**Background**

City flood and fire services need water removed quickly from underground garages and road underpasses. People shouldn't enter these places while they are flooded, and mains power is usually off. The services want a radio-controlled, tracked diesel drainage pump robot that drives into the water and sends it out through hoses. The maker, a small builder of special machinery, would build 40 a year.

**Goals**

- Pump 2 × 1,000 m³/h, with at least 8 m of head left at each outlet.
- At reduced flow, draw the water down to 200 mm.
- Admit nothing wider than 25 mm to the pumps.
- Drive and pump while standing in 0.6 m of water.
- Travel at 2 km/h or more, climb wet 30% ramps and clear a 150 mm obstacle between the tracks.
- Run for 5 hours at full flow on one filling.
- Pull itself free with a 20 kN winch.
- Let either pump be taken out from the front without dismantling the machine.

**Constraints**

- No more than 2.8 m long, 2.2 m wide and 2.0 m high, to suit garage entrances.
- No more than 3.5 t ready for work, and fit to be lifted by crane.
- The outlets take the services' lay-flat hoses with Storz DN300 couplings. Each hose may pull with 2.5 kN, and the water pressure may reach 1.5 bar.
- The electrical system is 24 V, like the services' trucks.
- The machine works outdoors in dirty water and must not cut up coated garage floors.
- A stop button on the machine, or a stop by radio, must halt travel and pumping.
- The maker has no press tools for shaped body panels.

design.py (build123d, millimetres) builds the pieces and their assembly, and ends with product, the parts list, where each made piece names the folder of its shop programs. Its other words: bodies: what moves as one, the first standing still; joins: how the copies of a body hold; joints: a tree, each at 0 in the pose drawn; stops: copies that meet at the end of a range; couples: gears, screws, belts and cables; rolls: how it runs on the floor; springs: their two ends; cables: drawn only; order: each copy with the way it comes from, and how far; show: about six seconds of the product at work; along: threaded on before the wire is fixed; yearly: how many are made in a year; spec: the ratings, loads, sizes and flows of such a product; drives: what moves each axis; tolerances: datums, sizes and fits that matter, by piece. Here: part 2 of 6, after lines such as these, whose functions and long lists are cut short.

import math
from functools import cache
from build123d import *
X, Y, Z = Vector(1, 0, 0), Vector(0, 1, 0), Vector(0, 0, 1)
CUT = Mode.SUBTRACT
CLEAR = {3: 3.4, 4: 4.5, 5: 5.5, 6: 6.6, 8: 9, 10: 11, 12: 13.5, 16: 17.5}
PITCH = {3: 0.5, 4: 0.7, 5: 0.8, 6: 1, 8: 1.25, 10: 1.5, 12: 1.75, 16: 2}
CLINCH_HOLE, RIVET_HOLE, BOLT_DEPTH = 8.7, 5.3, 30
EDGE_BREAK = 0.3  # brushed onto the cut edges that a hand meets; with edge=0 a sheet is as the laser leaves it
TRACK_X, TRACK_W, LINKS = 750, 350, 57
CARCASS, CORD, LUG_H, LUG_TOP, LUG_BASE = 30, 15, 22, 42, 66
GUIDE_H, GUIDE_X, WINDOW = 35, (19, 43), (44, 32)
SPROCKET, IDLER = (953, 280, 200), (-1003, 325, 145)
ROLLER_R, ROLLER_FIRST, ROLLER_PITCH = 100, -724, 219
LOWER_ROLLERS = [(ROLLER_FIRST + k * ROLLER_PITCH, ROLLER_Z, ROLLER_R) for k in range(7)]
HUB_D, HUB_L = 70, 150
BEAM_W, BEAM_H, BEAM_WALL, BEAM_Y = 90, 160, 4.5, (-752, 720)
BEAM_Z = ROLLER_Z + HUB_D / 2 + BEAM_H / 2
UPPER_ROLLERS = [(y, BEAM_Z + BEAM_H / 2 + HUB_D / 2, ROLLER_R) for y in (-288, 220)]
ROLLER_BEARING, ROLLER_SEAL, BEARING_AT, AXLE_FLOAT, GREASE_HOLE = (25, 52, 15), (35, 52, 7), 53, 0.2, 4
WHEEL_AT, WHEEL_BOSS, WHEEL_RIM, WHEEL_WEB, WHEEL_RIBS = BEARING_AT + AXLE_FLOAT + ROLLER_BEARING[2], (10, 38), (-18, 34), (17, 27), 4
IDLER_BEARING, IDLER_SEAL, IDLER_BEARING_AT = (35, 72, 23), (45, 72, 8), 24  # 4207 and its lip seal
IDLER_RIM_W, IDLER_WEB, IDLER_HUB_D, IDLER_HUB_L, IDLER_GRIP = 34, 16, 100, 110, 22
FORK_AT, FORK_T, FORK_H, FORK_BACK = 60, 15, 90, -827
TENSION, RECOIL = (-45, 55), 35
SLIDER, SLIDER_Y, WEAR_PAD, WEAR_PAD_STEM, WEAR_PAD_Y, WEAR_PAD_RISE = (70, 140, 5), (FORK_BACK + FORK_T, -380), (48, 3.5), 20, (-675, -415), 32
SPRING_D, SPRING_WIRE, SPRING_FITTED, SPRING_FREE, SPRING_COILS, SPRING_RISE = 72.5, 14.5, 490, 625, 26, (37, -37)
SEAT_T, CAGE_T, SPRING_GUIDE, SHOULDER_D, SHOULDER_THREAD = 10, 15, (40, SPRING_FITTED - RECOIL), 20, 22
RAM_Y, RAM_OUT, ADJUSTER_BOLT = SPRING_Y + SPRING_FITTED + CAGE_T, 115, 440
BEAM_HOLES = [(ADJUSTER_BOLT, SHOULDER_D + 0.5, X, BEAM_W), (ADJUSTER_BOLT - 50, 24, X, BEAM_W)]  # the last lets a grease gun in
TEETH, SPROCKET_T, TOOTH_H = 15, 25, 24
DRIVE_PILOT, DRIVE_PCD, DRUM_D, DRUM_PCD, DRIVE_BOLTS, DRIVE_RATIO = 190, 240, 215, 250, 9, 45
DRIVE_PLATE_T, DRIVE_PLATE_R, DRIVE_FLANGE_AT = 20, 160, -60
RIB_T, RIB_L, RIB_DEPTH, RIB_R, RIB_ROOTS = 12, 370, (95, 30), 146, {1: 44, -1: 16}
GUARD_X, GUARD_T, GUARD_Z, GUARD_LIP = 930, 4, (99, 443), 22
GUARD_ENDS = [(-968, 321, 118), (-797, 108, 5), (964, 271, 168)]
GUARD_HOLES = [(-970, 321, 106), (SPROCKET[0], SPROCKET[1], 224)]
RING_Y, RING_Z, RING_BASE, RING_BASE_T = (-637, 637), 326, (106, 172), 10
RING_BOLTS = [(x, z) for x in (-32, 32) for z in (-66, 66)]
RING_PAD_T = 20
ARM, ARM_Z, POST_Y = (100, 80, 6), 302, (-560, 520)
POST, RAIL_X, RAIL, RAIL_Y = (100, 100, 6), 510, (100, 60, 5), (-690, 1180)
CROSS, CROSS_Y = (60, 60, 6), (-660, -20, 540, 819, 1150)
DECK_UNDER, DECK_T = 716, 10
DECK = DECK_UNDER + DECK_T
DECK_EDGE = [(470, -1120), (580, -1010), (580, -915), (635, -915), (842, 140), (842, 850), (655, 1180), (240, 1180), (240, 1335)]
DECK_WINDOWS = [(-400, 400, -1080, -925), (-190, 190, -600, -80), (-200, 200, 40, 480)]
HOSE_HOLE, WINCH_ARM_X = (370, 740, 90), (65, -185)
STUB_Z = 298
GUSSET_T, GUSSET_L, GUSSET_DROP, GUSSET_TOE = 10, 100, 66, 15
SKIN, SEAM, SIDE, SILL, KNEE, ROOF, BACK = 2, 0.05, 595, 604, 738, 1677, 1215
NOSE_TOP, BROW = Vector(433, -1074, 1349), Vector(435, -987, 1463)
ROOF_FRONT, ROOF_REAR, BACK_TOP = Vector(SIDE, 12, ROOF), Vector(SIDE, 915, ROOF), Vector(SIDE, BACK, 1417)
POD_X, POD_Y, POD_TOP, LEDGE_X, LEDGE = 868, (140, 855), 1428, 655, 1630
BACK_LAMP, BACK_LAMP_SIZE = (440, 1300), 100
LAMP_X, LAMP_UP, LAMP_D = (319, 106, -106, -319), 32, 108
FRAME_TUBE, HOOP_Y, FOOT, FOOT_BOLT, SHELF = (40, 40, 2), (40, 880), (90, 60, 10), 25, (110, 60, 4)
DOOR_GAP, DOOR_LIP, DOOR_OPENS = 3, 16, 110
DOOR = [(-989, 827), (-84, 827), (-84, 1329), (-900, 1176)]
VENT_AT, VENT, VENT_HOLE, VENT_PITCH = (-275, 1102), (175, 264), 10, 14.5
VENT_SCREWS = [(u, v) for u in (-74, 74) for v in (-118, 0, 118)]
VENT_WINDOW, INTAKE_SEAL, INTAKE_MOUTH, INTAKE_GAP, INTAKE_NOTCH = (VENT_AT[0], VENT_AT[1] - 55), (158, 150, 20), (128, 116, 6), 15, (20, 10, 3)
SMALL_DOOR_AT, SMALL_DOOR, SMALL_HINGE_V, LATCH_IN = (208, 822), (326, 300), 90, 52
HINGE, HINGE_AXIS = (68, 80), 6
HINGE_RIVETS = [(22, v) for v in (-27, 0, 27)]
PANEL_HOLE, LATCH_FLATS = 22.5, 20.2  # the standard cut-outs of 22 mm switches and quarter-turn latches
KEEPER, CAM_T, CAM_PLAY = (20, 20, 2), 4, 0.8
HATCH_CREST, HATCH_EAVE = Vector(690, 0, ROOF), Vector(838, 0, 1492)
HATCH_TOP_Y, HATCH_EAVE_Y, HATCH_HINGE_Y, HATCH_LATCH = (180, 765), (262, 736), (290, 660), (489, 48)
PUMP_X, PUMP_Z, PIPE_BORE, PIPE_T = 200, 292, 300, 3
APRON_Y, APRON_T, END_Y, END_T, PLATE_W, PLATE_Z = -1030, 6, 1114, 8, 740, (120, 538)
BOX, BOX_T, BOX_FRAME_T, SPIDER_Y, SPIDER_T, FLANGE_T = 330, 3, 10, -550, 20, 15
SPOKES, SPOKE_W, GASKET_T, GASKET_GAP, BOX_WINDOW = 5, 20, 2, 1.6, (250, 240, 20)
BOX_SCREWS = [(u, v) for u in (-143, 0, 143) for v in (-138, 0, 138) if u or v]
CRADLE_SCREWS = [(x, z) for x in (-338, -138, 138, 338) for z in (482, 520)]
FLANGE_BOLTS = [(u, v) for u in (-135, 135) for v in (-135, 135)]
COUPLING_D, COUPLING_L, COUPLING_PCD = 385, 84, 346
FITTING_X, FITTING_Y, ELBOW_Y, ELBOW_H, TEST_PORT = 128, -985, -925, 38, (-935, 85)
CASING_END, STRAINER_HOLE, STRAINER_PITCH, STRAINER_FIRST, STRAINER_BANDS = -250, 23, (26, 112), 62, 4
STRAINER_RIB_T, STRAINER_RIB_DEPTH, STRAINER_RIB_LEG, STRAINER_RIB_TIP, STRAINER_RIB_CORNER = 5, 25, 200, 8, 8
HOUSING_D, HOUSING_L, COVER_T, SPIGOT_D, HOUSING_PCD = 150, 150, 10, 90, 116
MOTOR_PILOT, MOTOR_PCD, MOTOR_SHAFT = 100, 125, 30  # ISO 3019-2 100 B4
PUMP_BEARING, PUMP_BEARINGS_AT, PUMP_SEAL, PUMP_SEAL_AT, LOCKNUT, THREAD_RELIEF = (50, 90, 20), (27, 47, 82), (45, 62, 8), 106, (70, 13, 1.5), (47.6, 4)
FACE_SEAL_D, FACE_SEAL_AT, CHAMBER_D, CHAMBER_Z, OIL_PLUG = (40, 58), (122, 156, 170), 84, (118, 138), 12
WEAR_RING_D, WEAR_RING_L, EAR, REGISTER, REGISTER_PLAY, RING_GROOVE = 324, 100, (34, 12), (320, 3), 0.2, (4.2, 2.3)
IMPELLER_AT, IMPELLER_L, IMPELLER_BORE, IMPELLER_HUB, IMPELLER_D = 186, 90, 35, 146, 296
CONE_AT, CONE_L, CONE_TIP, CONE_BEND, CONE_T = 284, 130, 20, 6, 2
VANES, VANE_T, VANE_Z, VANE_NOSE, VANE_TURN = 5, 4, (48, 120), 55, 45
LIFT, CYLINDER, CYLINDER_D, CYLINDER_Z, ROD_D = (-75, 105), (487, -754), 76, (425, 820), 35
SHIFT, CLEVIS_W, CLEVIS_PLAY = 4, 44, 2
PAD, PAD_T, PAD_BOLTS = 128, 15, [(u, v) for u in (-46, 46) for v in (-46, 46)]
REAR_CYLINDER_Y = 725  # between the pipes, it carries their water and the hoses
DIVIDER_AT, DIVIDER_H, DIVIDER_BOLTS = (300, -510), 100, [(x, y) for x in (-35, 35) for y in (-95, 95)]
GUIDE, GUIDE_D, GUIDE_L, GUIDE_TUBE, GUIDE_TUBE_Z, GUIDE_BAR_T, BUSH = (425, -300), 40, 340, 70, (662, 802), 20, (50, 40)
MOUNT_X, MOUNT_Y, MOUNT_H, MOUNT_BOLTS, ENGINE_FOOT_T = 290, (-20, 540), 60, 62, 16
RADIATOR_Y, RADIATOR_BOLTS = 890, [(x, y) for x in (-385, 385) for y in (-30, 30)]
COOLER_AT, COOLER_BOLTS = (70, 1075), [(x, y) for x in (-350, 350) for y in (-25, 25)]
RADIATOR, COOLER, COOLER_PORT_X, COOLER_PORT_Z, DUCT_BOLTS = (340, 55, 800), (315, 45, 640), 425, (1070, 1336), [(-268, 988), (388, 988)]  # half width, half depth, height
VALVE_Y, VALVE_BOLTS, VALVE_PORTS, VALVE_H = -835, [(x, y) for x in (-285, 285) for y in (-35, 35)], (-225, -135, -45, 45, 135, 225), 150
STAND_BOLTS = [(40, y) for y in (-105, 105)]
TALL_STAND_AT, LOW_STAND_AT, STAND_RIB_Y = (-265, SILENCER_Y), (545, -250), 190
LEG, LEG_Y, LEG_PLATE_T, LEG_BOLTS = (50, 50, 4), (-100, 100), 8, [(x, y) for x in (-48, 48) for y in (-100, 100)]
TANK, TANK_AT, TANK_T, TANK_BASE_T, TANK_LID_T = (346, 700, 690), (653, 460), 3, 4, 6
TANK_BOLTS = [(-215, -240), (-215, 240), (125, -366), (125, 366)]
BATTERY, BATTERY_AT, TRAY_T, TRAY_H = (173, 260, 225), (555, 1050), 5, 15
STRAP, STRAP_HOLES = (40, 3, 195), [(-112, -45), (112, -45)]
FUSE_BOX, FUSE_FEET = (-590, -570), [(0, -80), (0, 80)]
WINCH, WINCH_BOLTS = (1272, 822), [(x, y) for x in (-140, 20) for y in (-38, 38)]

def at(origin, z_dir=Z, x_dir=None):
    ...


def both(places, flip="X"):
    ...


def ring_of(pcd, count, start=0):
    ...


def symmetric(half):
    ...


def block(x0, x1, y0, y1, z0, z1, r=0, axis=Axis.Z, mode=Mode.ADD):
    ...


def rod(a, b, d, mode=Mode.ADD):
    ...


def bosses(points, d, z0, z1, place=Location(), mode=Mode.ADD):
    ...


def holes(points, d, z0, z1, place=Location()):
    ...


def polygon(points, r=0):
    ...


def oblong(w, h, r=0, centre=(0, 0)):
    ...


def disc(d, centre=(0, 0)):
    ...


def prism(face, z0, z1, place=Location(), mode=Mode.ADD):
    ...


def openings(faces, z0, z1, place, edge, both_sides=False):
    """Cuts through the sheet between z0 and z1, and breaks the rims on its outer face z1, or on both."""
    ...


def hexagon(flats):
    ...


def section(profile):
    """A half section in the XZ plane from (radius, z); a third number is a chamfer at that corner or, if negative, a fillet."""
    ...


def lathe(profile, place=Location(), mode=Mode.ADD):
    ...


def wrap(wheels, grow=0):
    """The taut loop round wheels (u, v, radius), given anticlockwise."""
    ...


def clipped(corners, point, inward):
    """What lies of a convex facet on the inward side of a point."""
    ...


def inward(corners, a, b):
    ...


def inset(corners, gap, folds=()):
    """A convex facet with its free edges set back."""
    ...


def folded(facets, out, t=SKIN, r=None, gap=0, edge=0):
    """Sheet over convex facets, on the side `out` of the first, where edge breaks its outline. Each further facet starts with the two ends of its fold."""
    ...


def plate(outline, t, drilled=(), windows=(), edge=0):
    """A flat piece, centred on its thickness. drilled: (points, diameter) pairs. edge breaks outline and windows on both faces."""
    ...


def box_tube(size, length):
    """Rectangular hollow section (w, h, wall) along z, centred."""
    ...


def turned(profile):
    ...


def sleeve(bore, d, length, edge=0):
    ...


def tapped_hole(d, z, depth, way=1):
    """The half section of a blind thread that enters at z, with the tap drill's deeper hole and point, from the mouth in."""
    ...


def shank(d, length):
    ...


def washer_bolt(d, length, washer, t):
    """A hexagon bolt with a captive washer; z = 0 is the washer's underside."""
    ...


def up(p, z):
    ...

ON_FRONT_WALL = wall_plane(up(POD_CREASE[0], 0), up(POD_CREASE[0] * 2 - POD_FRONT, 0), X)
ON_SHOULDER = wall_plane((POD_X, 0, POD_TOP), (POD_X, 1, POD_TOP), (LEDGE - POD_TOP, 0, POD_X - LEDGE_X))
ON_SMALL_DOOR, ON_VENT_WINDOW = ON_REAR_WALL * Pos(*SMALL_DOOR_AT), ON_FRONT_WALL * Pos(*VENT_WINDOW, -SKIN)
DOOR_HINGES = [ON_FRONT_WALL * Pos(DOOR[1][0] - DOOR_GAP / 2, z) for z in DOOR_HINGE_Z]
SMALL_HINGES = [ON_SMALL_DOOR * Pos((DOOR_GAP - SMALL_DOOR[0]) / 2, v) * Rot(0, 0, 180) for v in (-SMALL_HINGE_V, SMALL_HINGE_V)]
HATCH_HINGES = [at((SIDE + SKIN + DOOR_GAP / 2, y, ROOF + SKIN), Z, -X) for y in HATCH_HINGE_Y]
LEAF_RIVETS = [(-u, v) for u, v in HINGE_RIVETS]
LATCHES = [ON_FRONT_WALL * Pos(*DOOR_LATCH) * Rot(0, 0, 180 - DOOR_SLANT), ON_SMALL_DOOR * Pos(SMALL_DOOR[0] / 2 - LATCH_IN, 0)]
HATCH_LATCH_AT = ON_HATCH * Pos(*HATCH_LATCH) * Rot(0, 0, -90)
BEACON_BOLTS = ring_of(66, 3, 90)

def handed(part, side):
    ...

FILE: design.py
def make_hood_foot():
    return plate(oblong(*FOOT[:2], 3), FOOT[2], [([(FOOT_BOLT, 0)], 10)])


def make_lamp_shelf():
    return plate(oblong(*SHELF[:2]), SHELF[2], [([(0, 0)], CLEAR[8])])


# ---------------------------------------------------------------- doors and hatches

def lipped(corners, edges, edge):
    """A door leaf inside its opening, outer face on z = 0, with lips folded in at the edges named."""
    leaf = [p - Z * SKIN for p in inset(corners, DOOR_GAP)]
    nearest = lambda k: min(leaf, key=lambda p: (p - Vector(*corners[k % len(corners)])).length)
    lips = []
    for k in edges:
        a, b = nearest(k), nearest(k + 1)
        shift = inward(leaf, a, b) * SKIN
        leaf = clipped(leaf, a + shift, shift.normalized())
        way = (b - a).normalized() * 6
        lips.append([a + shift + way, b + shift - way, b + shift - way - Z * DOOR_LIP, a + shift + way - Z * DOOR_LIP])
    return folded([leaf, *lips], Z, edge=edge)


def latch_hole(place):
    """Its flats keep the latch's body from turning."""
    outline = (disc(PANEL_HOLE) & oblong(LATCH_FLATS, 2 * PANEL_HOLE)).face()
    prism(outline.fillet_2d(1, [v for v in outline.vertices() if abs(v.Y) > 1]), -5, 1, place, CUT)


def main_door(side, edge):
    local = lambda place: ON_FRONT_WALL.inverse() * place
    with BuildPart() as part:
        add(lipped(DOOR, (0, 2), edge))
        latch_hole(local(LATCHES[0]))
        for hinge in DOOR_HINGES:
            holes(LEAF_RIVETS, RIVET_HOLE, -5, 1, local(hinge))
        if side > 0:
            prism(oblong(*INTAKE_MOUTH, VENT_WINDOW), -5, 1, mode=CUT)
            holes(VENT_SCREWS, CLEAR[5], -5, 1, Pos(*VENT_AT))
    return handed(part.part, side)


def make_left_door(edge=EDGE_BREAK):
    return main_door(1, edge)


def make_right_door(edge=EDGE_BREAK):
    return main_door(-1, edge)


def make_vent_plate():
    field = [((i - 4) * VENT_PITCH, -5 - j * VENT_PITCH) for i in range(9) for j in range(8)]
    return plate(oblong(*VENT, 18), SKIN, [(field, VENT_HOLE), (VENT_SCREWS, CLEAR[5])])


def make_small_door(edge=EDGE_BREAK):
    w, h = SMALL_DOOR
    with BuildPart() as part:
        add(lipped([(-w / 2, -h / 2), (w / 2, -h / 2), (w / 2, h / 2), (-w / 2, h / 2)], (0, 2), edge))
        latch_hole(Pos(w / 2 - LATCH_IN, 0))
        for hinge in SMALL_HINGES:
            holes(LEAF_RIVETS, RIVET_HOLE, -5, 1, ON_SMALL_DOOR.inverse() * hinge)
    return part.part


def hatch(side, edge):
    root, heel = Vector(SIDE + SKIN + DOOR_GAP, 0, ROOF), Vector(LEDGE_X, 0, LEDGE + SKIN + DOOR_GAP)
    crest, eave = [HATCH_CREST + Y * y for y in HATCH_TOP_Y], [HATCH_EAVE + Y * y for y in HATCH_EAVE_Y]
    drop = HATCH_EAVE.Z - POD_TOP - (POD_X - HATCH_EAVE.X) * (LEDGE - POD_TOP) / (POD_X - LEDGE_X) - SKIN / Plane(ON_SHOULDER).z_dir.Z
    facets = [[root + Y * HATCH_TOP_Y[0], root + Y * HATCH_TOP_Y[1], *crest[::-1]], [*crest, *eave[::-1]]]
    facets.append([eave[0] + Y * 4, eave[1] - Y * 4, eave[1] - Y * 4 - Z * drop, eave[0] + Y * 4 - Z * drop])
    for y, top, low in zip(HATCH_TOP_Y, crest, eave):
        fall, sink = (low - top).normalized(), heel + Y * y - top
        facets.append([root + Y * y, top - X * 4, heel + Y * y - X * 2, up(root, heel.Z) + Y * y])
        facets.append([top + fall * 4, low - fall * 4, low - fall * 4 + sink * 0.4, top + fall * 2 + sink * 0.97])
    with BuildPart() as part:
        add(folded(facets, Z, edge=edge))
        latch_hole(HATCH_LATCH_AT)
        for hinge in HATCH_HINGES:
            holes(LEAF_RIVETS, RIVET_HOLE, -5, 1, hinge)
    return handed(part.part, side)


def make_left_hatch(edge=EDGE_BREAK):
    return hatch(1, edge)


def make_right_hatch(edge=EDGE_BREAK):
    return hatch(-1, edge)


def make_keeper():  # the door's stop in front, the cam's catch behind
    return box_tube(KEEPER, 200)


def hinge_leaf(way, knuckles):
    for v0, v1 in knuckles:
        rod((0, v0, HINGE_AXIS), (0, v1, HINGE_AXIS), 11)
        block(*sorted((way * 2, way * 8)), v0, v1, 0, 5)
    block(*sorted((way * 6.5, way * HINGE[0] / 2)), -HINGE[1] / 2, HINGE[1] / 2, 0, SKIN)
    holes([(way * u, v) for u, v in HINGE_RIVETS], RIVET_HOLE, -1, 5)


@cache
def make_hinge():
    with BuildPart() as part:
        hinge_leaf(1, [(-HINGE[1] / 2, -16), (16, HINGE[1] / 2)])
        rod((0, -20, HINGE_AXIS), (0, 20, HINGE_AXIS), 6)
    return part.part


@cache
def make_hinge_leaf():
    with BuildPart() as part:
        hinge_leaf(-1, [(-15.9, 15.9)])
        rod((0, -20, HINGE_AXIS), (0, 20, HINGE_AXIS), 6.06, CUT)
    return part.part


def latch_body(grip):
    with BuildPart() as part:
        lathe([(6.03, 1 - grip), (11, 1 - grip), (11, 0), (16, 0), (16, 6, 2), (6.03, 6)])
        for x in (10, -12):
            block(x, x + 2, -12, 12, -grip, 0, mode=CUT)
    return part.part


def latch_knob(grip):
    with BuildPart() as part:
        lathe([(0, -grip), (8, -grip), (8, 0.9 - grip), (6, 0.9 - grip), (6, 6.1), (14, 6.1), (11, 32, 2), (0, 32)])
        block(-24, 24, -5, 5, 14, 30, 4)
        bosses([(0, 0)], 14, 32, 33)
        block(-4, 4, -1, 1, 28, 33, mode=CUT)
        block(-4, 4, -4, 4, 0.5 - grip - CAM_T, -grip)
        holes([(0, 0)], 5, -grip - CAM_T, 10 - grip)
    return part.part


def make_latch_cam():
    return plate(Face(wrap([(0, 0, 12), (48, 0, 9)])), CAM_T, windows=[oblong(8.2, 8.2)])


# ---------------------------------------------------------------- lamps, beacon, switches

BONNET_SLOPE = math.degrees(math.atan2(ROOF - BROW.Z, ROOF_FRONT.Y - BROW.Y))
LAMP_AXIS = Rot(-BONNET_SLOPE, 0, 0) * at((0, -38, 79), -Y)


def make_lamp_foot():
    with BuildPart() as part:
        block(-22, 22, -12, 15, 0, 27, 4, Axis.Y)
        block(-14, 14, -16, 16, 10, 31, mode=CUT)
        holes([(0, 0)], 8, 0, 10)
        for s in (1, -1):
            prism(hexagon(12), 22, 27, at((0, 0, 20), X * s))
    return part.part


def make_head_lamp():
    r = LAMP_D / 2
    with BuildPart() as part:
        lathe([(0, -56), (28, -56), (r - 4, -30), (r, -22), (r, 2, 2), (r - 6, 2), (r - 6, -4), (0, -4)], LAMP_AXIS)
        add([LAMP_AXIS * Solid.make_box(2.5, 2 * h, 30, Plane((u - 1.25, -h, -58))) for u, h in ((0, 44), (12, 42), (-12, 42), (24, 36), (-24, 36))])
        block(-14, 14, -10, 10, 13, 40, 5, Axis.X)
    return part.part


def make_head_lamp_lens():
    with BuildPart() as part:
        bosses([(0, 0)], LAMP_D - 12, -4, 1, LAMP_AXIS)
        bosses([(0, 0), *ring_of(60, 8)], 20, 1, 3, LAMP_AXIS)
    return part.part


def make_rear_lamp():
    with BuildPart() as part:
        prism(oblong(BACK_LAMP_SIZE, BACK_LAMP_SIZE - 4, 12), -55, -4)
        block(-15, 15, -70, -40, -47, -17)
        holes([(0, 0)], 8, 0, 16, at((0, -70, -32), Y))
    return part.part


def make_rear_lamp_lens():
    with BuildPart() as part:
        prism(oblong(BACK_LAMP_SIZE - 10, BACK_LAMP_SIZE - 14, 10), -4, 0)
        bosses([(0, 0), *ring_of(56, 8)], 19, 0, 2)
    return part.part


def make_beacon():
    with BuildPart() as part:
        lathe([(0, 0), (52, 0), (52, 22), (56, 24), (56, 36, 2), (48, 36), (48, 42), (0, 42)])
        bosses(ring_of(103, 30), 4, 3, 22)
        bosses([(0, 0)], 36, 42, 90)
        holes(BEACON_BOLTS, CLEAR[6], 0, 42)
    return part.part


def make_beacon_dome():
    return turned([(48, 36), (52, 36), (52, 78), (50.5, 80), (50, 104, -8), (0, 104), (0, 101), (47, 101, -5), (48, 44)])


def make_stop_button():
    return turned([(0, -45), (9, -45), (9, -16), (11, -16), (11, 0), (15, 0), (15, 10), (9, 10), (9, 20), (20, 20), (20, 32, -8), (0, 32)])


def make_key_switch():
    with BuildPart() as part:
        lathe([(0, -45), (9, -45), (9, -16), (11, -16), (11, 0), (16, 0), (14, 14), (0, 14)])
        block(-1.5, 1.5, -12, 12, 14, 36, 5, Axis.X)
    return part.part


# ---------------------------------------------------------------- undercarriage

BELT_WHEELS = [SPROCKET, UPPER_ROLLERS[0], IDLER, LOWER_ROLLERS[0], LOWER_ROLLERS[-1]]


def on_side(x, y=0, z=0, way=1):
    """A place whose own z runs across the robot, with its own x along it."""
    return at((x, y, z), X * way, Y * way)


def link_places(shift):
    """Places on the belt's inner face, one a link: own x along the belt, own z outward. With no shift they lie over the sprocket's teeth."""
    cords = wrap(BELT_WHEELS, CORD)
    start = cords.param_at_point((SPROCKET[0] + SPROCKET[2] + CORD, SPROCKET[1], 0))
    for k in range(LINKS):
        u = (start + (k + 0.5 + shift) / LINKS) % 1
        along = cords.tangent_at(u)
        yield at(cords.position_at(u) - along.cross(Z) * CORD, along.cross(Z), along)


def make_rubber_track():
    def pad(y0, y1, z0, z1, low, high, taper):
        return Solid.make_loft([Pos(0, (y0 + y1) / 2, z0) * oblong(low, y1 - y0).outer_wire(), Pos(0, (y0 + y1) / 2, z1) * oblong(high, y1 - y0 - 2 * taper).outer_wire()], True)

    half = TRACK_W / 2
    lugs = [pad(*y, CARCASS - 5, CARCASS + LUG_H, LUG_BASE + 4, LUG_TOP, 9) for y in ((14, half - 0.5), (0.5 - half, -14))]
    guides = [pad(*y, 6, -GUIDE_H, 52, 22, 3) for y in (GUIDE_X, (-GUIDE_X[1], -GUIDE_X[0]))]
    window = Pos(0, 0, CARCASS / 2) * Solid.make_box(*WINDOW, 2 * CARCASS, Plane((-WINDOW[0] / 2, -WINDOW[1] / 2, -CARCASS)))
    with BuildPart() as part:
        prism(Face(wrap(BELT_WHEELS, CARCASS), [wrap(BELT_WHEELS)]), -half, half)
        add([place * window for place in link_places(0)], mode=CUT)
        add([place * solid for place in link_places(0.5) for solid in lugs + guides])
    return part.part


def make_track_beam():
    with BuildPart() as part:
        add(box_tube((BEAM_W, BEAM_H, BEAM_WALL), BEAM_Y[1] - BEAM_Y[0]))
        for y, d, way, _ in BEAM_HOLES:
            holes([(0, 0)], d, -BEAM_H, BEAM_H, at((0, 0, sum(BEAM_Y) / 2 - y), way))
    return part.part


def make_roller_hub(stock=0):
    """stock is what the lathe leaves in the seats, which are bored once the hub is welded on."""
    seat, end, d = ROLLER_BEARING[1] / 2 - stock, HUB_L / 2, HUB_D / 2
    return turned(mirrored([(d, end, 1), (seat, end, 0.8 + stock), (seat, BEARING_AT), (23, BEARING_AT)]))


def make_roller_axle():
    """Grease goes in along its bore, and out between the bearings."""
    r, shoulder, end = ROLLER_BEARING[0] / 2, BEARING_AT + AXLE_FLOAT, WHEEL_AT + WHEEL_BOSS[1] - 1
    with BuildPart() as part:
        revolve(section(mirrored([(15.5, shoulder, 0.3), (r, shoulder), (r, end, 1), *tapped_hole(12, end, BOLT_DEPTH, -1)[:3]])), Axis.Z)
        rod((0, 0, 0), (0, 20, 0), GREASE_HOLE, CUT)
    return part.part


def make_grease_bolt():
    with BuildPart() as part:
        add(washer_bolt(12, 30, 44, 4))
        lathe([(0, 11), (4, 11), (4, 15), (2.4, 17), (3.25, 19.5), (2.2, 22), (0, 22)])
        holes([(0, 0)], 3, -26, 15)
    return part.part


def make_roller_collar():
    """The cassette seal's own sleeve. Its rubber lining grips the axle, and its flange makes a labyrinth with the hub's end."""
    bore, land, flange, length = ROLLER_BEARING[0] / 2, ROLLER_SEAL[0] / 2, ROLLER_SEAL[1] / 2 + 4, WHEEL_BOSS[0]
    return turned([(bore, 0, 0.5), (land, 0, 0.5), (land, length - 2), (flange, length - 2), (flange, length), (bore, length)])


def wheel_section(stock=0):
    """From the bore round to the bore; stock is what the casting has more where the wheel is turned."""
    (z0, z1), (b0, b1) = [(low - stock, high + stock) for low, high in (WHEEL_RIM, WHEEL_BOSS)]
    (w0, w1), r, edge = WHEEL_WEB, ROLLER_R, () if stock else (1.5,)
    boss, rim = lambda z: 28 - 0.04 * abs(z - (w0 + w1) / 2), lambda z: r - 9 + 0.04 * abs(z - (w0 + w1) / 2)
    tread = [(r + stock, z0), (r + stock + 1, (w0 + w1) / 2), (r + stock, z1)] if stock else [(r, z0, *edge), (r, z1, *edge)]
    return [(boss(b0), b0), (boss(w0), w0, -4), (rim(w0), w0, -4), (rim(z0), z0), *tread, (rim(z1), z1), (rim(w1), w1, -4), (boss(w1), w1, -4), (boss(b1), b1)]


def wheel_ribs():
    # The pattern rounds their roots; they are drawn sharp
    web, top = WHEEL_WEB[1], WHEEL_RIM[1] - 1.5
    rib = Solid.extrude(Plane.YZ.offset(24) * polygon(symmetric([(5, web - 1), (3, top)])), X * (ROLLER_R - 30))
    return [Rot(0, 0, 360 * (k + 0.5) / WHEEL_RIBS) * rib for k in range(WHEEL_RIBS)]


def make_roller_wheel():
    bore = ROLLER_BEARING[0] / 2 + 0.015
    with BuildPart() as part:
        revolve(section([(bore, WHEEL_BOSS[0], 0.5), *wheel_section(), (bore, WHEEL_BOSS[1], 0.5)]), Axis.Z)
        add(wheel_ribs())
    return part.part


def mirrored(half):
    return [*((p[0], -p[1], *p[2:]) for p in reversed(half)), *half]


def make_idler():
    seat, end, rim, r, hub = IDLER_BEARING[1] / 2, IDLER_HUB_L / 2, IDLER_RIM_W / 2, IDLER[2], IDLER_HUB_D / 2
    return turned(mirrored([(r, rim, 3), (r - 11, rim), (r - 11.5, IDLER_WEB / 2, -5), (hub + 4, IDLER_WEB / 2, -8), (hub + 3.3, end - IDLER_GRIP), (hub, end - IDLER_GRIP), (hub, end, 1),
                            (seat, end, 0.8), (seat, IDLER_BEARING_AT), (32, IDLER_BEARING_AT)]))


def make_idler_shaft():
    end = FORK_AT + FORK_T - 1
    half = [(IDLER_BEARING[0] / 2, end, 1), *tapped_hole(12, end, BOLT_DEPTH, -1)]
    return turned(mirrored(half))


def make_idler_sleeve():
    return sleeve(IDLER_BEARING[0] + 0.2, IDLER_SEAL[0], 2 * IDLER_BEARING_AT, 0.5)


def make_idler_collar():
    return sleeve(IDLER_BEARING[0] + 0.1, IDLER_SEAL[0], FORK_AT - IDLER_BEARING_AT - IDLER_BEARING[2], 0.5)


def make_fork_arm():
    with BuildPart() as part:
        with BuildSketch(Plane.XY.offset(-FORK_T / 2)):
            Circle(FORK_H / 2)
            Rectangle(FORK_BACK - IDLER[0], FORK_H, align=(Align.MIN, Align.CENTER))
            Circle(IDLER_BEARING[0] / 2 + 0.15, mode=CUT)
        extrude(amount=FORK_T)
    return part.part


def make_fork_back():
    wing, low, web = FORK_AT + FORK_T + 8, IDLER[1] - FORK_H / 2 - 8 - BEAM_Z, SLIDER[0] / 2 + 7
    return plate(polygon(symmetric([(web, -BEAM_H / 2), (web, low), (wing, low), (wing, low + FORK_H + 16)]), 3), FORK_T, [([(0, -40)], 20)])


WEAR_PADS = [at((s * u, s * v, sum(SLIDER_Y) / 2 - y), way * s, Z) for y in WEAR_PAD_Y for s in (1, -1)
             for u, v, way in ((0, SLIDER[1] / 2, Y), (SLIDER[0] / 2, WEAR_PAD_RISE, X), (SLIDER[0] / 2, -WEAR_PAD_RISE, X))]


def make_fork_slider():
    with BuildPart() as part:
        add(box_tube(SLIDER, SLIDER_Y[1] - SLIDER_Y[0]))
        for pad in WEAR_PADS:
            holes([(0, 0)], WEAR_PAD_STEM, -SLIDER[2] - 1, 1, pad)
    return part.part


def make_wear_pad():
    (d, t), stem = WEAR_PAD, (WEAR_PAD_STEM + 0.1) / 2
    return turned([(0, -SLIDER[2] - 3), (stem, -SLIDER[2] - 3, 1), (stem, 0), (d / 2, 0), (d / 2, t, 1.5), (0, t)])


def make_spring_seat():
    return plate(oblong(SLIDER[0] - 6, SLIDER[1] - 6, 7), SEAT_T)


def make_spring_guide():
    """It ties the cage together, and its end is the recoil's stop."""
    d, length = SPRING_GUIDE
    return turned([(0, 0), (d / 2, 0, 5), (d / 2, length, 2), *tapped_hole(16, length, BOLT_DEPTH, -1)])


def make_cage_plate():
    return plate(oblong(SLIDER[0] + 4, SLIDER[1] + 4, 10), CAGE_T, [([(0, v) for v in SPRING_RISE], SHOULDER_D + 1), ([(0, 0)], 16)])


def make_recoil_spring():
    return sleeve(SPRING_D - 2 * SPRING_WIRE, SPRING_D, SPRING_FITTED)


RAM_PISTON = (RAM_OUT + 15 - TENSION[0], RAM_OUT + 30 - TENSION[0])


def make_track_adjuster():
    """The grease cylinder; its ram ends on z = 0. With the grease let out the idler goes back, and the belt comes off."""
    eye, gland, floor = ADJUSTER_BOLT - RAM_Y, RAM_PISTON[0] + TENSION[0], RAM_PISTON[1] + TENSION[1]
    with BuildPart() as part:
        lathe([(20.03, RAM_OUT), (31, RAM_OUT, 2), (31, eye - 30), (0, eye - 30), (0, floor), (24.03, floor), (24.03, gland), (20.03, gland)])
        block(-38, 38, -35, 35, eye - 30, eye + 25, 8)
        holes([(0, 0)], SHOULDER_D + 0.2, -40, 40, at((0, 0, eye), X))
        rod((0, 0, eye - 50), (38, 0, eye - 50), 10)
    return part.part


def make_adjuster_ram():
    z0, z1 = RAM_PISTON
    return turned([(0, 1 - CAGE_T), (8, 1 - CAGE_T, 0.6), (8, 0), (20, 0, 1), (20, z0), (24, z0), (24, z1), (0, z1)])


def shoulder_screw(length):  # ISO 7379
    r, tip = SHOULDER_D / 2, -length - SHOULDER_THREAD
    with BuildPart() as part:
        lathe([(0, tip), (8, tip, 0.6), (8, -length), (r, -length), (r, 0), (15, 0), (15, 14, 1), (0, 14)])
        prism(hexagon(10), 7, 14, mode=CUT)
    return part.part


def make_sprocket():
    r = SPROCKET[2]
    tooth = [(r - 6, -20), (r + TOOTH_H, -7), (r + TOOTH_H, 7), (r - 6, 20)]
    with BuildPart() as part:
        with BuildSketch(Plane.XY.offset(-SPROCKET_T / 2)) as blank:
            Circle(r)
            with PolarLocations(0.001, TEETH, 180 / TEETH):
                Polygon(*tooth, align=None)
            fillet(blank.vertices(), 4)
            Circle(DRUM_D / 2, mode=CUT)
        extrude(amount=SPROCKET_T)
        holes(ring_of(DRUM_PCD, DRIVE_BOLTS), CLEAR[12], -SPROCKET_T, SPROCKET_T)
    return part.part


DRIVE_ROOT = POST_Y[1] + ARM[0] / 2 - SPROCKET[0]
RIB_SLOPES = {s: math.atan2(-v, -DRIVE_ROOT) + s * math.asin(RIB_R / math.hypot(DRIVE_ROOT, v)) for s, v in RIB_ROOTS.items()}


def make_drive_plate():
    r = DRIVE_PLATE_R
    upper, lower = ([(DRIVE_ROOT, RIB_ROOTS[s] + s * (r - RIB_R) / math.cos(a)), (-s * r * math.sin(a), s * r * math.cos(a))] for s, a in RIB_SLOPES.items())
    with BuildPart() as part:
        with BuildSketch(Plane.XY.offset(-DRIVE_PLATE_T / 2)):
            with BuildLine():
                Polyline(*upper[::-1], *lower)
                ThreePointArc(lower[1], (r, 0), upper[1])
            make_face()
            Circle(DRIVE_PILOT / 2 + 0.1, mode=CUT)
        extrude(amount=DRIVE_PLATE_T, dir=Z)
        holes(ring_of(DRIVE_PCD, DRIVE_BOLTS), CLEAR[12], -DRIVE_PLATE_T, DRIVE_PLATE_T)
    return part.part


def make_drive_rib():
    root, tip = RIB_DEPTH
    return plate(polygon([(0, 0), (RIB_L, 0), (RIB_L, tip), (RIB_L / 3, root), (0, root)]), RIB_T)


def rib_place(s):
    """On the left drive plate's inner face, with an edge of its root on the outrigger."""
    along = Vector(0, math.cos(RIB_SLOPES[s]), math.sin(RIB_SLOPES[s]))
    root = Vector(TRACK_X + DRIVE_FLANGE_AT - DRIVE_PLATE_T, SPROCKET[0] + DRIVE_ROOT, SPROCKET[1] + RIB_ROOTS[s])
    return at(root + along * RIB_T / 2 * abs(math.tan(RIB_SLOPES[s])), along.cross(-X), along)


def make_drive_spacer():
    """Between plate and beam, about the sprocket's axis."""
    ends, top = (DRIVE_ROOT + 15, BEAM_Y[1] - SPROCKET[0] - 8), BEAM_Z + BEAM_H / 2 - SPROCKET[1] - 14
    lower = [(u, round(RIB_ROOTS[-1] + (u - DRIVE_ROOT) * math.tan(RIB_SLOPES[-1])) - 6) for u in ends]
    return plate(polygon([*lower, *((u, top) for u in ends[::-1])], 4), -DRIVE_FLANGE_AT - BEAM_W / 2)


def make_travel_motor():
    """The fixed half of the final drive: piston motor, brake and spindle."""
    f, p = DRIVE_FLANGE_AT, DRIVE_PILOT / 2 - 0.05
    with BuildPart() as part:
        lathe([(0, -185), (84, -185, 6), (84, f - 28), (p, f - 28, 2), (p, f), (135, f), (135, f + 20), (70, f + 20), (70, 40), (15.05, 40), (15.05, -70), (46, -70), (46, -170), (0, -170)])
        block(-60, 60, -65, 65, -225, -185, 10)
        for u in (-28, 28):
            rod((u, -80, -205), (u, 80, -205), 26)
        holes(ring_of(DRIVE_PCD, DRIVE_BOLTS), 12, f, f + 20)
    return part.part


def make_drive_hub():
    """The turning half: ring gear, planets and end cover."""
    f, r = -SPROCKET_T / 2, DRUM_D / 2 - 0.1
    with BuildPart() as part:
        lathe([(70.04, DRIVE_FLANGE_AT + 20.2), (105, DRIVE_FLANGE_AT + 20.2), (105, f - 22), (140, f - 22), (140, f), (r, f), (r, 160, 3), (0, 160), (0, 125), (21, 125), (21, 40.2), (70.04, 40.2)])
        holes(ring_of(DRUM_PCD, DRIVE_BOLTS), 12, f - 22, f)
        holes(ring_of(188, 12), 18, 153, 160)
        bosses(ring_of(188, 12), 13, 153, 159)
        holes([(-80, -12), (80, 12)], 22, 157, 160)
    return part.part


def make_drive_rotor():
    """Cylinder barrel, shaft and sun gear."""
    return turned([(0, -169.9), (45, -169.9), (45, -70.1), (15, -70.1), (15, 45), (20, 45), (20, 124), (0, 124)])


def side_plate(side, edge):
    low, high = GUARD_Z
    (y0, z0, _), (y1, _, _), (y2, _, _) = GUARD_ENDS
    lip = lambda a, b, z: [(a, z, 0), (b, z, 0), (b, z, -GUARD_LIP), (a, z, -GUARD_LIP)]
    with BuildPart() as part:
        add(folded([[(y0, high), (y0, z0), (y1, low), (y2, low), (y2, high)], lip(y0 + 5, y2 - 5, high), lip(y1 + 5, y2 - 5, low)], Z, GUARD_T, edge=edge))
        add(Pos(0, 0, GUARD_T / 2) * plate(Face(wrap(GUARD_ENDS)), GUARD_T, edge=edge))
        openings([disc(d, (y, z)) for y, z, d in GUARD_HOLES], 0, GUARD_T, Location(), edge, both_sides=True)
        holes([(y + u, RING_Z + v) for y in RING_Y for u, v in RING_BOLTS], CLEAR[12], -1, GUARD_T)
    return handed(part.part, side)


def make_left_side_plate(edge=EDGE_BREAK):
    return side_plate(1, edge)


def make_right_side_plate(edge=EDGE_BREAK):
    return side_plate(-1, edge)


def make_ring_base():
    return plate(oblong(*RING_BASE, 16), RING_BASE_T, [(RING_BOLTS, CLEAR[12])])


RING_PIVOT, RING_TILT = Vector(0, 44, 13), 24


def make_ring_clip():
    with BuildPart() as part:
        with BuildSketch(Plane.YZ):
            Polygon((18, 0), (70, 0), (60, 28), (28, 28), align=None)
            with Locations((RING_PIVOT.Y, RING_PIVOT.Z)):
                Circle(8.2, mode=CUT)
        extrude(amount=19, both=True)
    return part.part


def make_lifting_ring():
    with BuildPart() as part:
        with BuildLine(Plane(Pos(RING_PIVOT) * Rot(-RING_TILT, 0, 0))) as path:
            Line((-20, 0), (20, 0))
            RadiusArc((20, 0), (34, -14), 14)
            Line((34, -14), (34, -52))
            ThreePointArc((34, -52), (0, -86), (-34, -52))
            Line((-34, -52), (-34, -14))
            RadiusArc((-34, -14), (-20, 0), 14)
        with BuildSketch(Plane(origin=RING_PIVOT - X * 20, z_dir=X)):
            Circle(8)
        sweep(path=path.line)
    return part.part


# ---------------------------------------------------------------- frame

STUB_X = (TRACK_X + BEAM_W / 2, GUARD_X - RING_PAD_T)
OUTRIGGER_X = (RAIL_X + POST[0] / 2, TRACK_X - BEAM_W / 2)
POST_Z = (ARM_Z - ARM[1] / 2 - 8, DECK_UNDER - RAIL[1])
CROSS_X = RAIL_X - RAIL[0] / 2
WINCH_ARM_Y = (CROSS_Y[-1] + CROSS[0] / 2, DECK_EDGE[-1][1] - 10)
HOOD_FEET = both([Pos(SIDE - FRAME_TUBE[0] + FOOT[0] / 2, y, DECK + FOOT[2] / 2) for y in HOOP_Y] + [Pos(SIDE - FOOT[0] / 2, -975, DECK + FOOT[2] / 2) * Rot(0, 0, 180)], "Y")
TANKS = [Pos(*TANK_AT, DECK), Pos(-TANK_AT[0], TANK_AT[1], DECK) * Rot(0, 0, 180)]
MOUNTS = both([Pos(MOUNT_X, y, DECK) for y in MOUNT_Y])
TALL_STAND_ON, LOW_STANDS = Pos(*TALL_STAND_AT, DECK), both([Pos(*LOW_STAND_AT, DECK)], "Y")
BATTERIES = both([Pos(*BATTERY_AT, DECK)], "Y")

ON_RADIATOR, ON_COOLER, ON_VALVES, ON_WINCH = Pos(0, RADIATOR_Y, DECK), Pos(*COOLER_AT, DECK), Pos(0, VALVE_Y, DECK), Pos(0, WINCH[0], DECK)
CYLINDERS, ON_DIVIDER = [*both([Pos(*CYLINDER, DECK)]), Pos(0, REAR_CYLINDER_Y, DECK)], Pos(*DIVIDER_AT, DECK)
MOUNT_HOLES = [(0, -MOUNT_BOLTS), (0, MOUNT_BOLTS)]
ON_BULKHEAD, POD_BAFFLE_Y, ON_FILTERS = at((0, HOOP_Y[1], 0), -Y, X), HOOP_Y[1] - 14, Pos(-FUSE_BOX[0], FUSE_BOX[1], DECK)


def plan(places, points):
    return [((place * Pos(*p)).position.X, (place * Pos(*p)).position.Y) for place in places for p in points]


def make_stub():
    return box_tube(ARM, STUB_X[1] - STUB_X[0])


def make_ring_pad():
    return plate(oblong(RING_BASE[0] + 14, RING_BASE[1], 8), RING_PAD_T, [(RING_BOLTS, 12), ([(0, STUB_Z - RING_Z)], 14)])


def make_outrigger():
    return box_tube(ARM, OUTRIGGER_X[1] - OUTRIGGER_X[0])


def gusset(lap):
    """It stands out from the beam's web along x, under a tube or lapped on the tube's side."""
    return plate(polygon([(0, -GUSSET_DROP), (GUSSET_TOE, -GUSSET_DROP), (GUSSET_L, -GUSSET_TOE), (GUSSET_L, lap), (0, lap)]), GUSSET_T)


def make_gusset():
    return gusset(0)


def make_lap_gusset():
    return gusset(ARM[1] / 2)


def gusset_places(stub_y, stub_z, outrigger_y):
    """One outside each beam at a stub and one inside at an outrigger, where the roller wheels leave room."""
    return both([at((TRACK_X + s * BEAM_W / 2, y, z - ARM[1] / 2), Y * -s, X * s) for s, y, z in ((1, stub_y, stub_z), (-1, outrigger_y, ARM_Z))], "Z")


def make_post():
    return box_tube(POST, POST_Z[1] - POST_Z[0])


def make_deck_rail():
    return box_tube(RAIL, RAIL_Y[1] - RAIL_Y[0])


def make_cross_member():
    return box_tube(CROSS, 2 * CROSS_X)


def make_winch_arm():
    return box_tube(CROSS, WINCH_ARM_Y[1] - WINCH_ARM_Y[0])


def make_cylinder_pad():
    return plate(oblong(PAD, PAD, 6), PAD_T, [([(0, 0)], CYLINDER_D + 2 * SHIFT), (PAD_BOLTS, 12)])


def make_deck(edge=EDGE_BREAK):
    m10 = plan(MOUNTS, MOUNT_HOLES) + plan(TANKS, TANK_BOLTS) + plan([ON_RADIATOR], RADIATOR_BOLTS) + plan([ON_COOLER], COOLER_BOLTS)
    m10 += plan([ON_VALVES], VALVE_BOLTS) + plan([ON_DIVIDER], DIVIDER_BOLTS) + plan(LOW_STANDS, STAND_BOLTS) + plan([TALL_STAND_ON], LEG_BOLTS)
    pair = lambda x, y: [(x, y), (-x, y)]
    return plate(polygon(symmetric(DECK_EDGE), 10), DECK_T,
                 [(m10, 10), (plan(BATTERIES, STRAP_HOLES) + DUCT_BOLTS, 8), (plan([Pos(*FUSE_BOX), ON_FILTERS], FUSE_FEET), 6), (plan(HOOD_FEET, [(FOOT_BOLT, 0)]), CLEAR[10]), (plan([ON_WINCH], WINCH_BOLTS), CLEAR[10]),
                  (plan(CYLINDERS, PAD_BOLTS), CLEAR[12]), (plan(CYLINDERS, [(0, 0)]), CYLINDER_D + 2 * SHIFT + 1), (pair(*GUIDE), GUIDE_TUBE + 0.3), (pair(*HOSE_HOLE[:2]), HOSE_HOLE[2])],
                 [oblong(x1 - x0, y1 - y0, 30, ((x0 + x1) / 2, (y0 + y1) / 2)) for x0, x1, y0, y1 in DECK_WINDOWS], edge)


# ---------------------------------------------------------------- pump unit

PIPE_R = PIPE_BORE / 2 + PIPE_T
BOX_Y, BOX_INSIDE = (APRON_Y + GASKET_GAP + BOX_FRAME_T, SPIDER_Y), BOX / 2 - BOX_T - 3
WEAR_RING_Y = SPIDER_Y + SPIDER_T - REGISTER[1] + WEAR_RING_L / 2
CASING_Y = WEAR_RING_Y + WEAR_RING_L / 2 - REGISTER[1]
MOTOR_Y = SPIDER_Y - COVER_T - HOUSING_L
PUMP_MIDDLES = [(PUMP_X, PUMP_Z), (-PUMP_X, PUMP_Z)]
HOUSING_BOLTS, MOTOR_BOLTS, COUPLING_BOLTS = ring_of(HOUSING_PCD, 4, 45), ring_of(MOTOR_PCD, 4, 45), ring_of(COUPLING_PCD, 4, 45)
HOUSING_THREADS = [(MOTOR_BOLTS, 10, 0, 1), (HOUSING_BOLTS, 10, HOUSING_L, -1)]
OIL_PORTS = [at((0, s * HOUSING_D / 2, sum(CHAMBER_Z) / 2), Y * s, X) for s in (1, -1)]
MOTOR_RING, COVER_RING, CASING_RING, FLANGE_RING = (95, 3), (79, 3), (306, 3), (315, 5)  # O-rings, squeezed 17 to 23%


def on_pump(y, way=1):
    """Places on both pumps' axes, own z along the flow or against it and own y up."""
    return [at((x, y, z), Y * way, X * -way) for x, z in PUMP_MIDDLES]


def round_pumps(points):
    return [(x + u, z + v) for x, z in PUMP_MIDDLES for u, v in points]


def make_apron(edge=EDGE_BREAK):
    return plate(oblong(PLATE_W, PLATE_Z[1] - PLATE_Z[0], 6, (0, sum(PLATE_Z) / 2)), APRON_T, [(round_pumps(BOX_SCREWS) + CRADLE_SCREWS, CLEAR[10])], edge=edge)


def make_end_plate(edge=EDGE_BREAK):
    outline = oblong(PLATE_W + 10, PLATE_Z[1] - PLATE_Z[0], 0, (0, sum(PLATE_Z) / 2))
    for r, end in ((110, 0), (25, -1)):
        outline = outline.fillet_2d(r, outline.vertices().group_by(Axis.Y)[end])
    return plate(outline, END_T, [(PUMP_MIDDLES, PIPE_BORE), (CRADLE_SCREWS, CLEAR[10]), (round_pumps(COUPLING_BOLTS), CLEAR[10])], edge=edge)


def intake_half(floor, edge):
    """Two walls of an intake box, along z from its front frame. Full flow wants the box well under water; as the level falls the pumps are slowed,
    and at a fifth of the flow they draw down to the highest holes, 150 above the ground."""
    h, length = BOX_INSIDE, BOX_Y[1] - BOX_Y[0]
    side, top, (pitch, band_pitch), upward = at((h, 0, 0), X, Y), at((0, h, 0), -Y, X), STRAINER_PITCH, -1 if floor else 1
    rows = [length - STRAINER_FIRST - band * band_pitch + v * pitch for band in range(STRAINER_BANDS) for v in (-1.5, -0.5, 0.5, 1.5)]
    strainer = lambda columns: [disc(STRAINER_HOLE, (u * pitch, v)) for u in columns for v in rows]
    with BuildPart() as part:
        add(folded([[(h, h, 0), (h, h, length), (-h, h, length), (-h, h, 0)], [(h, h, 0), (h, h, length), (h, -h, length), (h, -h, 0)]], Y, BOX_T, 4, edge=edge))
        openings(strainer([upward * u for u in (-5, -4, -3)]), 0, BOX_T, side, edge, both_sides=True)
        holes([(upward * TEST_PORT[1], TEST_PORT[0] - BOX_Y[0])], 16.5, -1, 5, side)
        if floor:
            openings(strainer(range(-5, 6)), -BOX_T, 0, top, edge, both_sides=True)
        else:
            for y, d in ((FITTING_Y, 30.5), (ELBOW_Y, 16.5)):
                holes([(s * FITTING_X, y - BOX_Y[0]) for s in (1, -1)], d, -5, 1, top)
    return part.part


def make_intake_cover(edge=EDGE_BREAK):
    return intake_half(False, edge)


def make_intake_strainer(edge=EDGE_BREAK):
    return intake_half(True, edge)


def make_strainer_rib():
    """A U across the floor and up both walls of an intake box; its corners clear the fold and the seam."""
    h, inner, corner, top = BOX_INSIDE, BOX_INSIDE - STRAINER_RIB_DEPTH, STRAINER_RIB_CORNER, STRAINER_RIB_LEG - BOX_INSIDE
    half = [(h - corner, -h), (h, corner - h), (h, top), (h - STRAINER_RIB_TIP, top), (inner, corner - inner), (inner - corner, -inner)]
    return plate(polygon(symmetric(half)), STRAINER_RIB_T)


def make_intake_frame(edge=EDGE_BREAK):
    return plate(oblong(BOX, BOX, 4), BOX_FRAME_T, [(BOX_SCREWS, 10)], [oblong(*BOX_WINDOW)], edge)


def make_apron_gasket():
    return plate(oblong(BOX, BOX, 4), GASKET_T, [(BOX_SCREWS, CLEAR[10])], [oblong(*BOX_WINDOW)])


def make_spider(milled=True, edge=EDGE_BREAK):
    """The intake's rear wall. Its five spokes carry the bearing housing and 10 kN of thrust; the four blades pass them one at a time."""
    with BuildPart() as part:
        with BuildSketch(mode=Mode.PRIVATE) as windows:
            Circle(PIPE_BORE / 2)
            Circle(HOUSING_D / 2, mode=CUT)
            with PolarLocations(PIPE_BORE / 3, SPOKES, 90):
                Rectangle(PIPE_BORE / 2, SPOKE_W, mode=CUT)
            fillet(windows.vertices(), 12)
        add(plate(oblong(BOX, BOX, 4), SPIDER_T, [([(0, 0)], SPIGOT_D + 0.1), (HOUSING_BOLTS, CLEAR[10]), (FLANGE_BOLTS, 12)], windows.faces(), edge))
        if milled:
            prism(disc(REGISTER[0] + REGISTER_PLAY).cut(disc(PIPE_BORE - 2)).face(), SPIDER_T / 2 - REGISTER[1], SPIDER_T, mode=CUT)
    return part.part


def wear_ring_ears():
    # The pattern rounds their roots; they are drawn sharp
    (w, t), root, eye = EAR, WEAR_RING_D / 2 - 6, math.hypot(*FLANGE_BOLTS[0])
    outline = (oblong(eye - root, w, 0, ((eye + root) / 2, 0)) + disc(w, (eye, 0))).face()
    ear = extrude(outline, amount=t / 2, both=True, taper=2, mode=Mode.PRIVATE).solid()
    return [Rot(0, 0, math.degrees(math.atan2(v, u))) * ear for u, v in FLANGE_BOLTS]


def make_wear_ring():
    """The flange bolts pass through its ears."""
    end, seat, ring, (w, depth) = WEAR_RING_L / 2, REGISTER[0] / 2, sum(CASING_RING) / 2, RING_GROOVE
    groove = [(ring + w / 2, end), (ring + w / 2, end - depth), (ring - w / 2, end - depth), (ring - w / 2, end)]
    half = [(WEAR_RING_D / 2, end - 2 * REGISTER[1]), (seat, end - 2 * REGISTER[1]), (seat, end, 0.5), *groove, (PIPE_BORE / 2, end)]
    with BuildPart() as part:
        revolve(section([(WEAR_RING_D / 2 + 1, 0), *mirrored(half[::-1])]), Axis.Z)
        add(wear_ring_ears())
        holes(FLANGE_BOLTS, CLEAR[12], -end, end)
    return part.part


def make_casing_flange(milled=True, edge=EDGE_BREAK):
    with BuildPart() as part:
        add(plate(oblong(BOX, BOX, 15), FLANGE_T, [([(0, 0)], PIPE_BORE), (FLANGE_BOLTS, CLEAR[12])], edge=edge))
        if milled:
            holes([(0, 0)], REGISTER[0] + REGISTER_PLAY, -FLANGE_T, REGISTER[1] - FLANGE_T / 2)
    return part.part


def rolled_pipe(length):
    with BuildPart() as part:
        with BuildSketch():
            Circle(PIPE_R)
            Circle(PIPE_BORE / 2, mode=CUT)
        extrude(amount=length)
    return part.part


def make_pump_casing():
    return rolled_pipe(CASING_END - CASING_Y - FLANGE_T)


def make_outlet_pipe():
    return rolled_pipe(END_Y - CASING_END)


CONE = [(0, 0), (CONE_TIP, 0), (IMPELLER_HUB / 2 - CONE_T, CONE_L)]  # inside, from the tip
CONE_SLANT = math.atan2(CONE[2][0] - CONE_TIP, CONE_L)


def make_tail_cone():
    rim, heel = (CONE[2][0] + CONE_T * math.cos(CONE_SLANT), CONE_L - CONE_T * math.sin(CONE_SLANT)), CONE_TIP + CONE_T * math.tan(math.pi / 4 - CONE_SLANT / 2)
    return turned([(5, 0), (*CONE[1], -CONE_BEND), CONE[2], rim, (heel, -CONE_T, -CONE_BEND - CONE_T), (5, -CONE_T)])


def make_guide_vane():
    """Its nose is bent into the swirl that leaves the impeller."""
    skin = lambda z: CONE[2][0] - (CONE[2][0] - CONE_TIP) * z / CONE_L + CONE_T / math.cos(CONE_SLANT) + 0.1
    (fold, end), wall, face, turn = VANE_Z, PIPE_BORE / 2 - 0.05, -VANE_T / 2, math.radians(VANE_TURN)
    nose = (fold - VANE_NOSE * math.cos(turn), face - VANE_NOSE * math.sin(turn))
    tail = [(skin(fold), fold, face), (wall, fold, face), (wall, end, face), (skin(end), end, face)]
    with BuildPart() as part:
        add(folded([tail, [(skin(fold) + 4, fold, face), (wall - 2, fold, face), (wall - 8, *nose), (skin(fold) + 15, *nose)]], Z, VANE_T, 6))
    return part.part


def make_bearing_housing():
    r, seat, floor, lip = HOUSING_D / 2, PUMP_BEARING[1] / 2, PUMP_BEARINGS_AT[-1] + PUMP_BEARING[2], PUMP_SEAL[0] / 2 + 2
    bores = [(CHAMBER_D / 2, HOUSING_L, 1.5), (CHAMBER_D / 2, CHAMBER_Z[0]), (lip, CHAMBER_Z[0]), (lip, PUMP_SEAL_AT + PUMP_SEAL[2]), (PUMP_SEAL[1] / 2, PUMP_SEAL_AT + PUMP_SEAL[2]),
             (PUMP_SEAL[1] / 2, PUMP_SEAL_AT, 0.8), (40, PUMP_SEAL_AT), (40, floor), (seat, floor), (seat, 10, 0.8), (MOTOR_PILOT / 2, 10), (MOTOR_PILOT / 2, 0, 0.8)]
    with BuildPart() as part:
        revolve(section([(r, 0, 1), (r, HOUSING_L, 1), *bores]), Axis.Z)
        for points, d, z, way in HOUSING_THREADS:
            for u, v in points:
                lathe([(0, z), *tapped_hole(d, z, 2 * d, way)], Pos(u, v), CUT)
        for port in OIL_PORTS:
            holes([(0, 0)], OIL_PLUG, -OIL_PLUG - 4, 0, port)
            holes([(0, 0)], OIL_PLUG - PITCH[OIL_PLUG], -r / 2, 0, port)
    return part.part


COVER_GROOVE = (CHAMBER_Z[1] + 3, CHAMBER_Z[1] + 7)


def make_seal_cover():
    """It shuts the oil chamber, holds the face seal's seat, and centres the housing in the spider."""
    plug, groove, face, seat, end = CHAMBER_D / 2 - 0.02, COVER_RING[0] / 2, HOUSING_L + COVER_T, FACE_SEAL_D[1] / 2, FACE_SEAL_AT[2] + 4
    outside = [(plug, CHAMBER_Z[1], 0.5), (plug, COVER_GROOVE[0]), (groove, COVER_GROOVE[0]), (groove, COVER_GROOVE[1]), (plug, COVER_GROOVE[1]), (plug, HOUSING_L),
               (HOUSING_D / 2, HOUSING_L, 0.5), (HOUSING_D / 2, face, 0.5), (SPIGOT_D / 2, face), (SPIGOT_D / 2, end, 1)]
    inside = [(22, end), (22, FACE_SEAL_AT[2]), (seat, FACE_SEAL_AT[2]), (seat, face, 1), (34, face), (34, CHAMBER_Z[1], 0.5)]
    with BuildPart() as part:
        revolve(section(outside + inside), Axis.Z)
        holes(HOUSING_BOLTS, CLEAR[10], HOUSING_L, face)
    return part.part


def make_oil_plug():
    with BuildPart() as part:
        shank(OIL_PLUG, OIL_PLUG)
        prism(hexagon(6), -5, 0, mode=CUT)
    return part.part


SHAFT_Z, SOCKET_L, MOTOR_KEY = (12, IMPELLER_AT + IMPELLER_L - 2), 70, (8, 7, 50)
SOCKET_KEYWAY_L, SOCKET_RELIEF_D = 60, 38  # the keyway runs out into a relief at the socket's floor, which takes the chips
KEY_AT, IMPELLER_SEAT = IMPELLER_AT + IMPELLER_L / 2, IMPELLER_BORE - 0.02
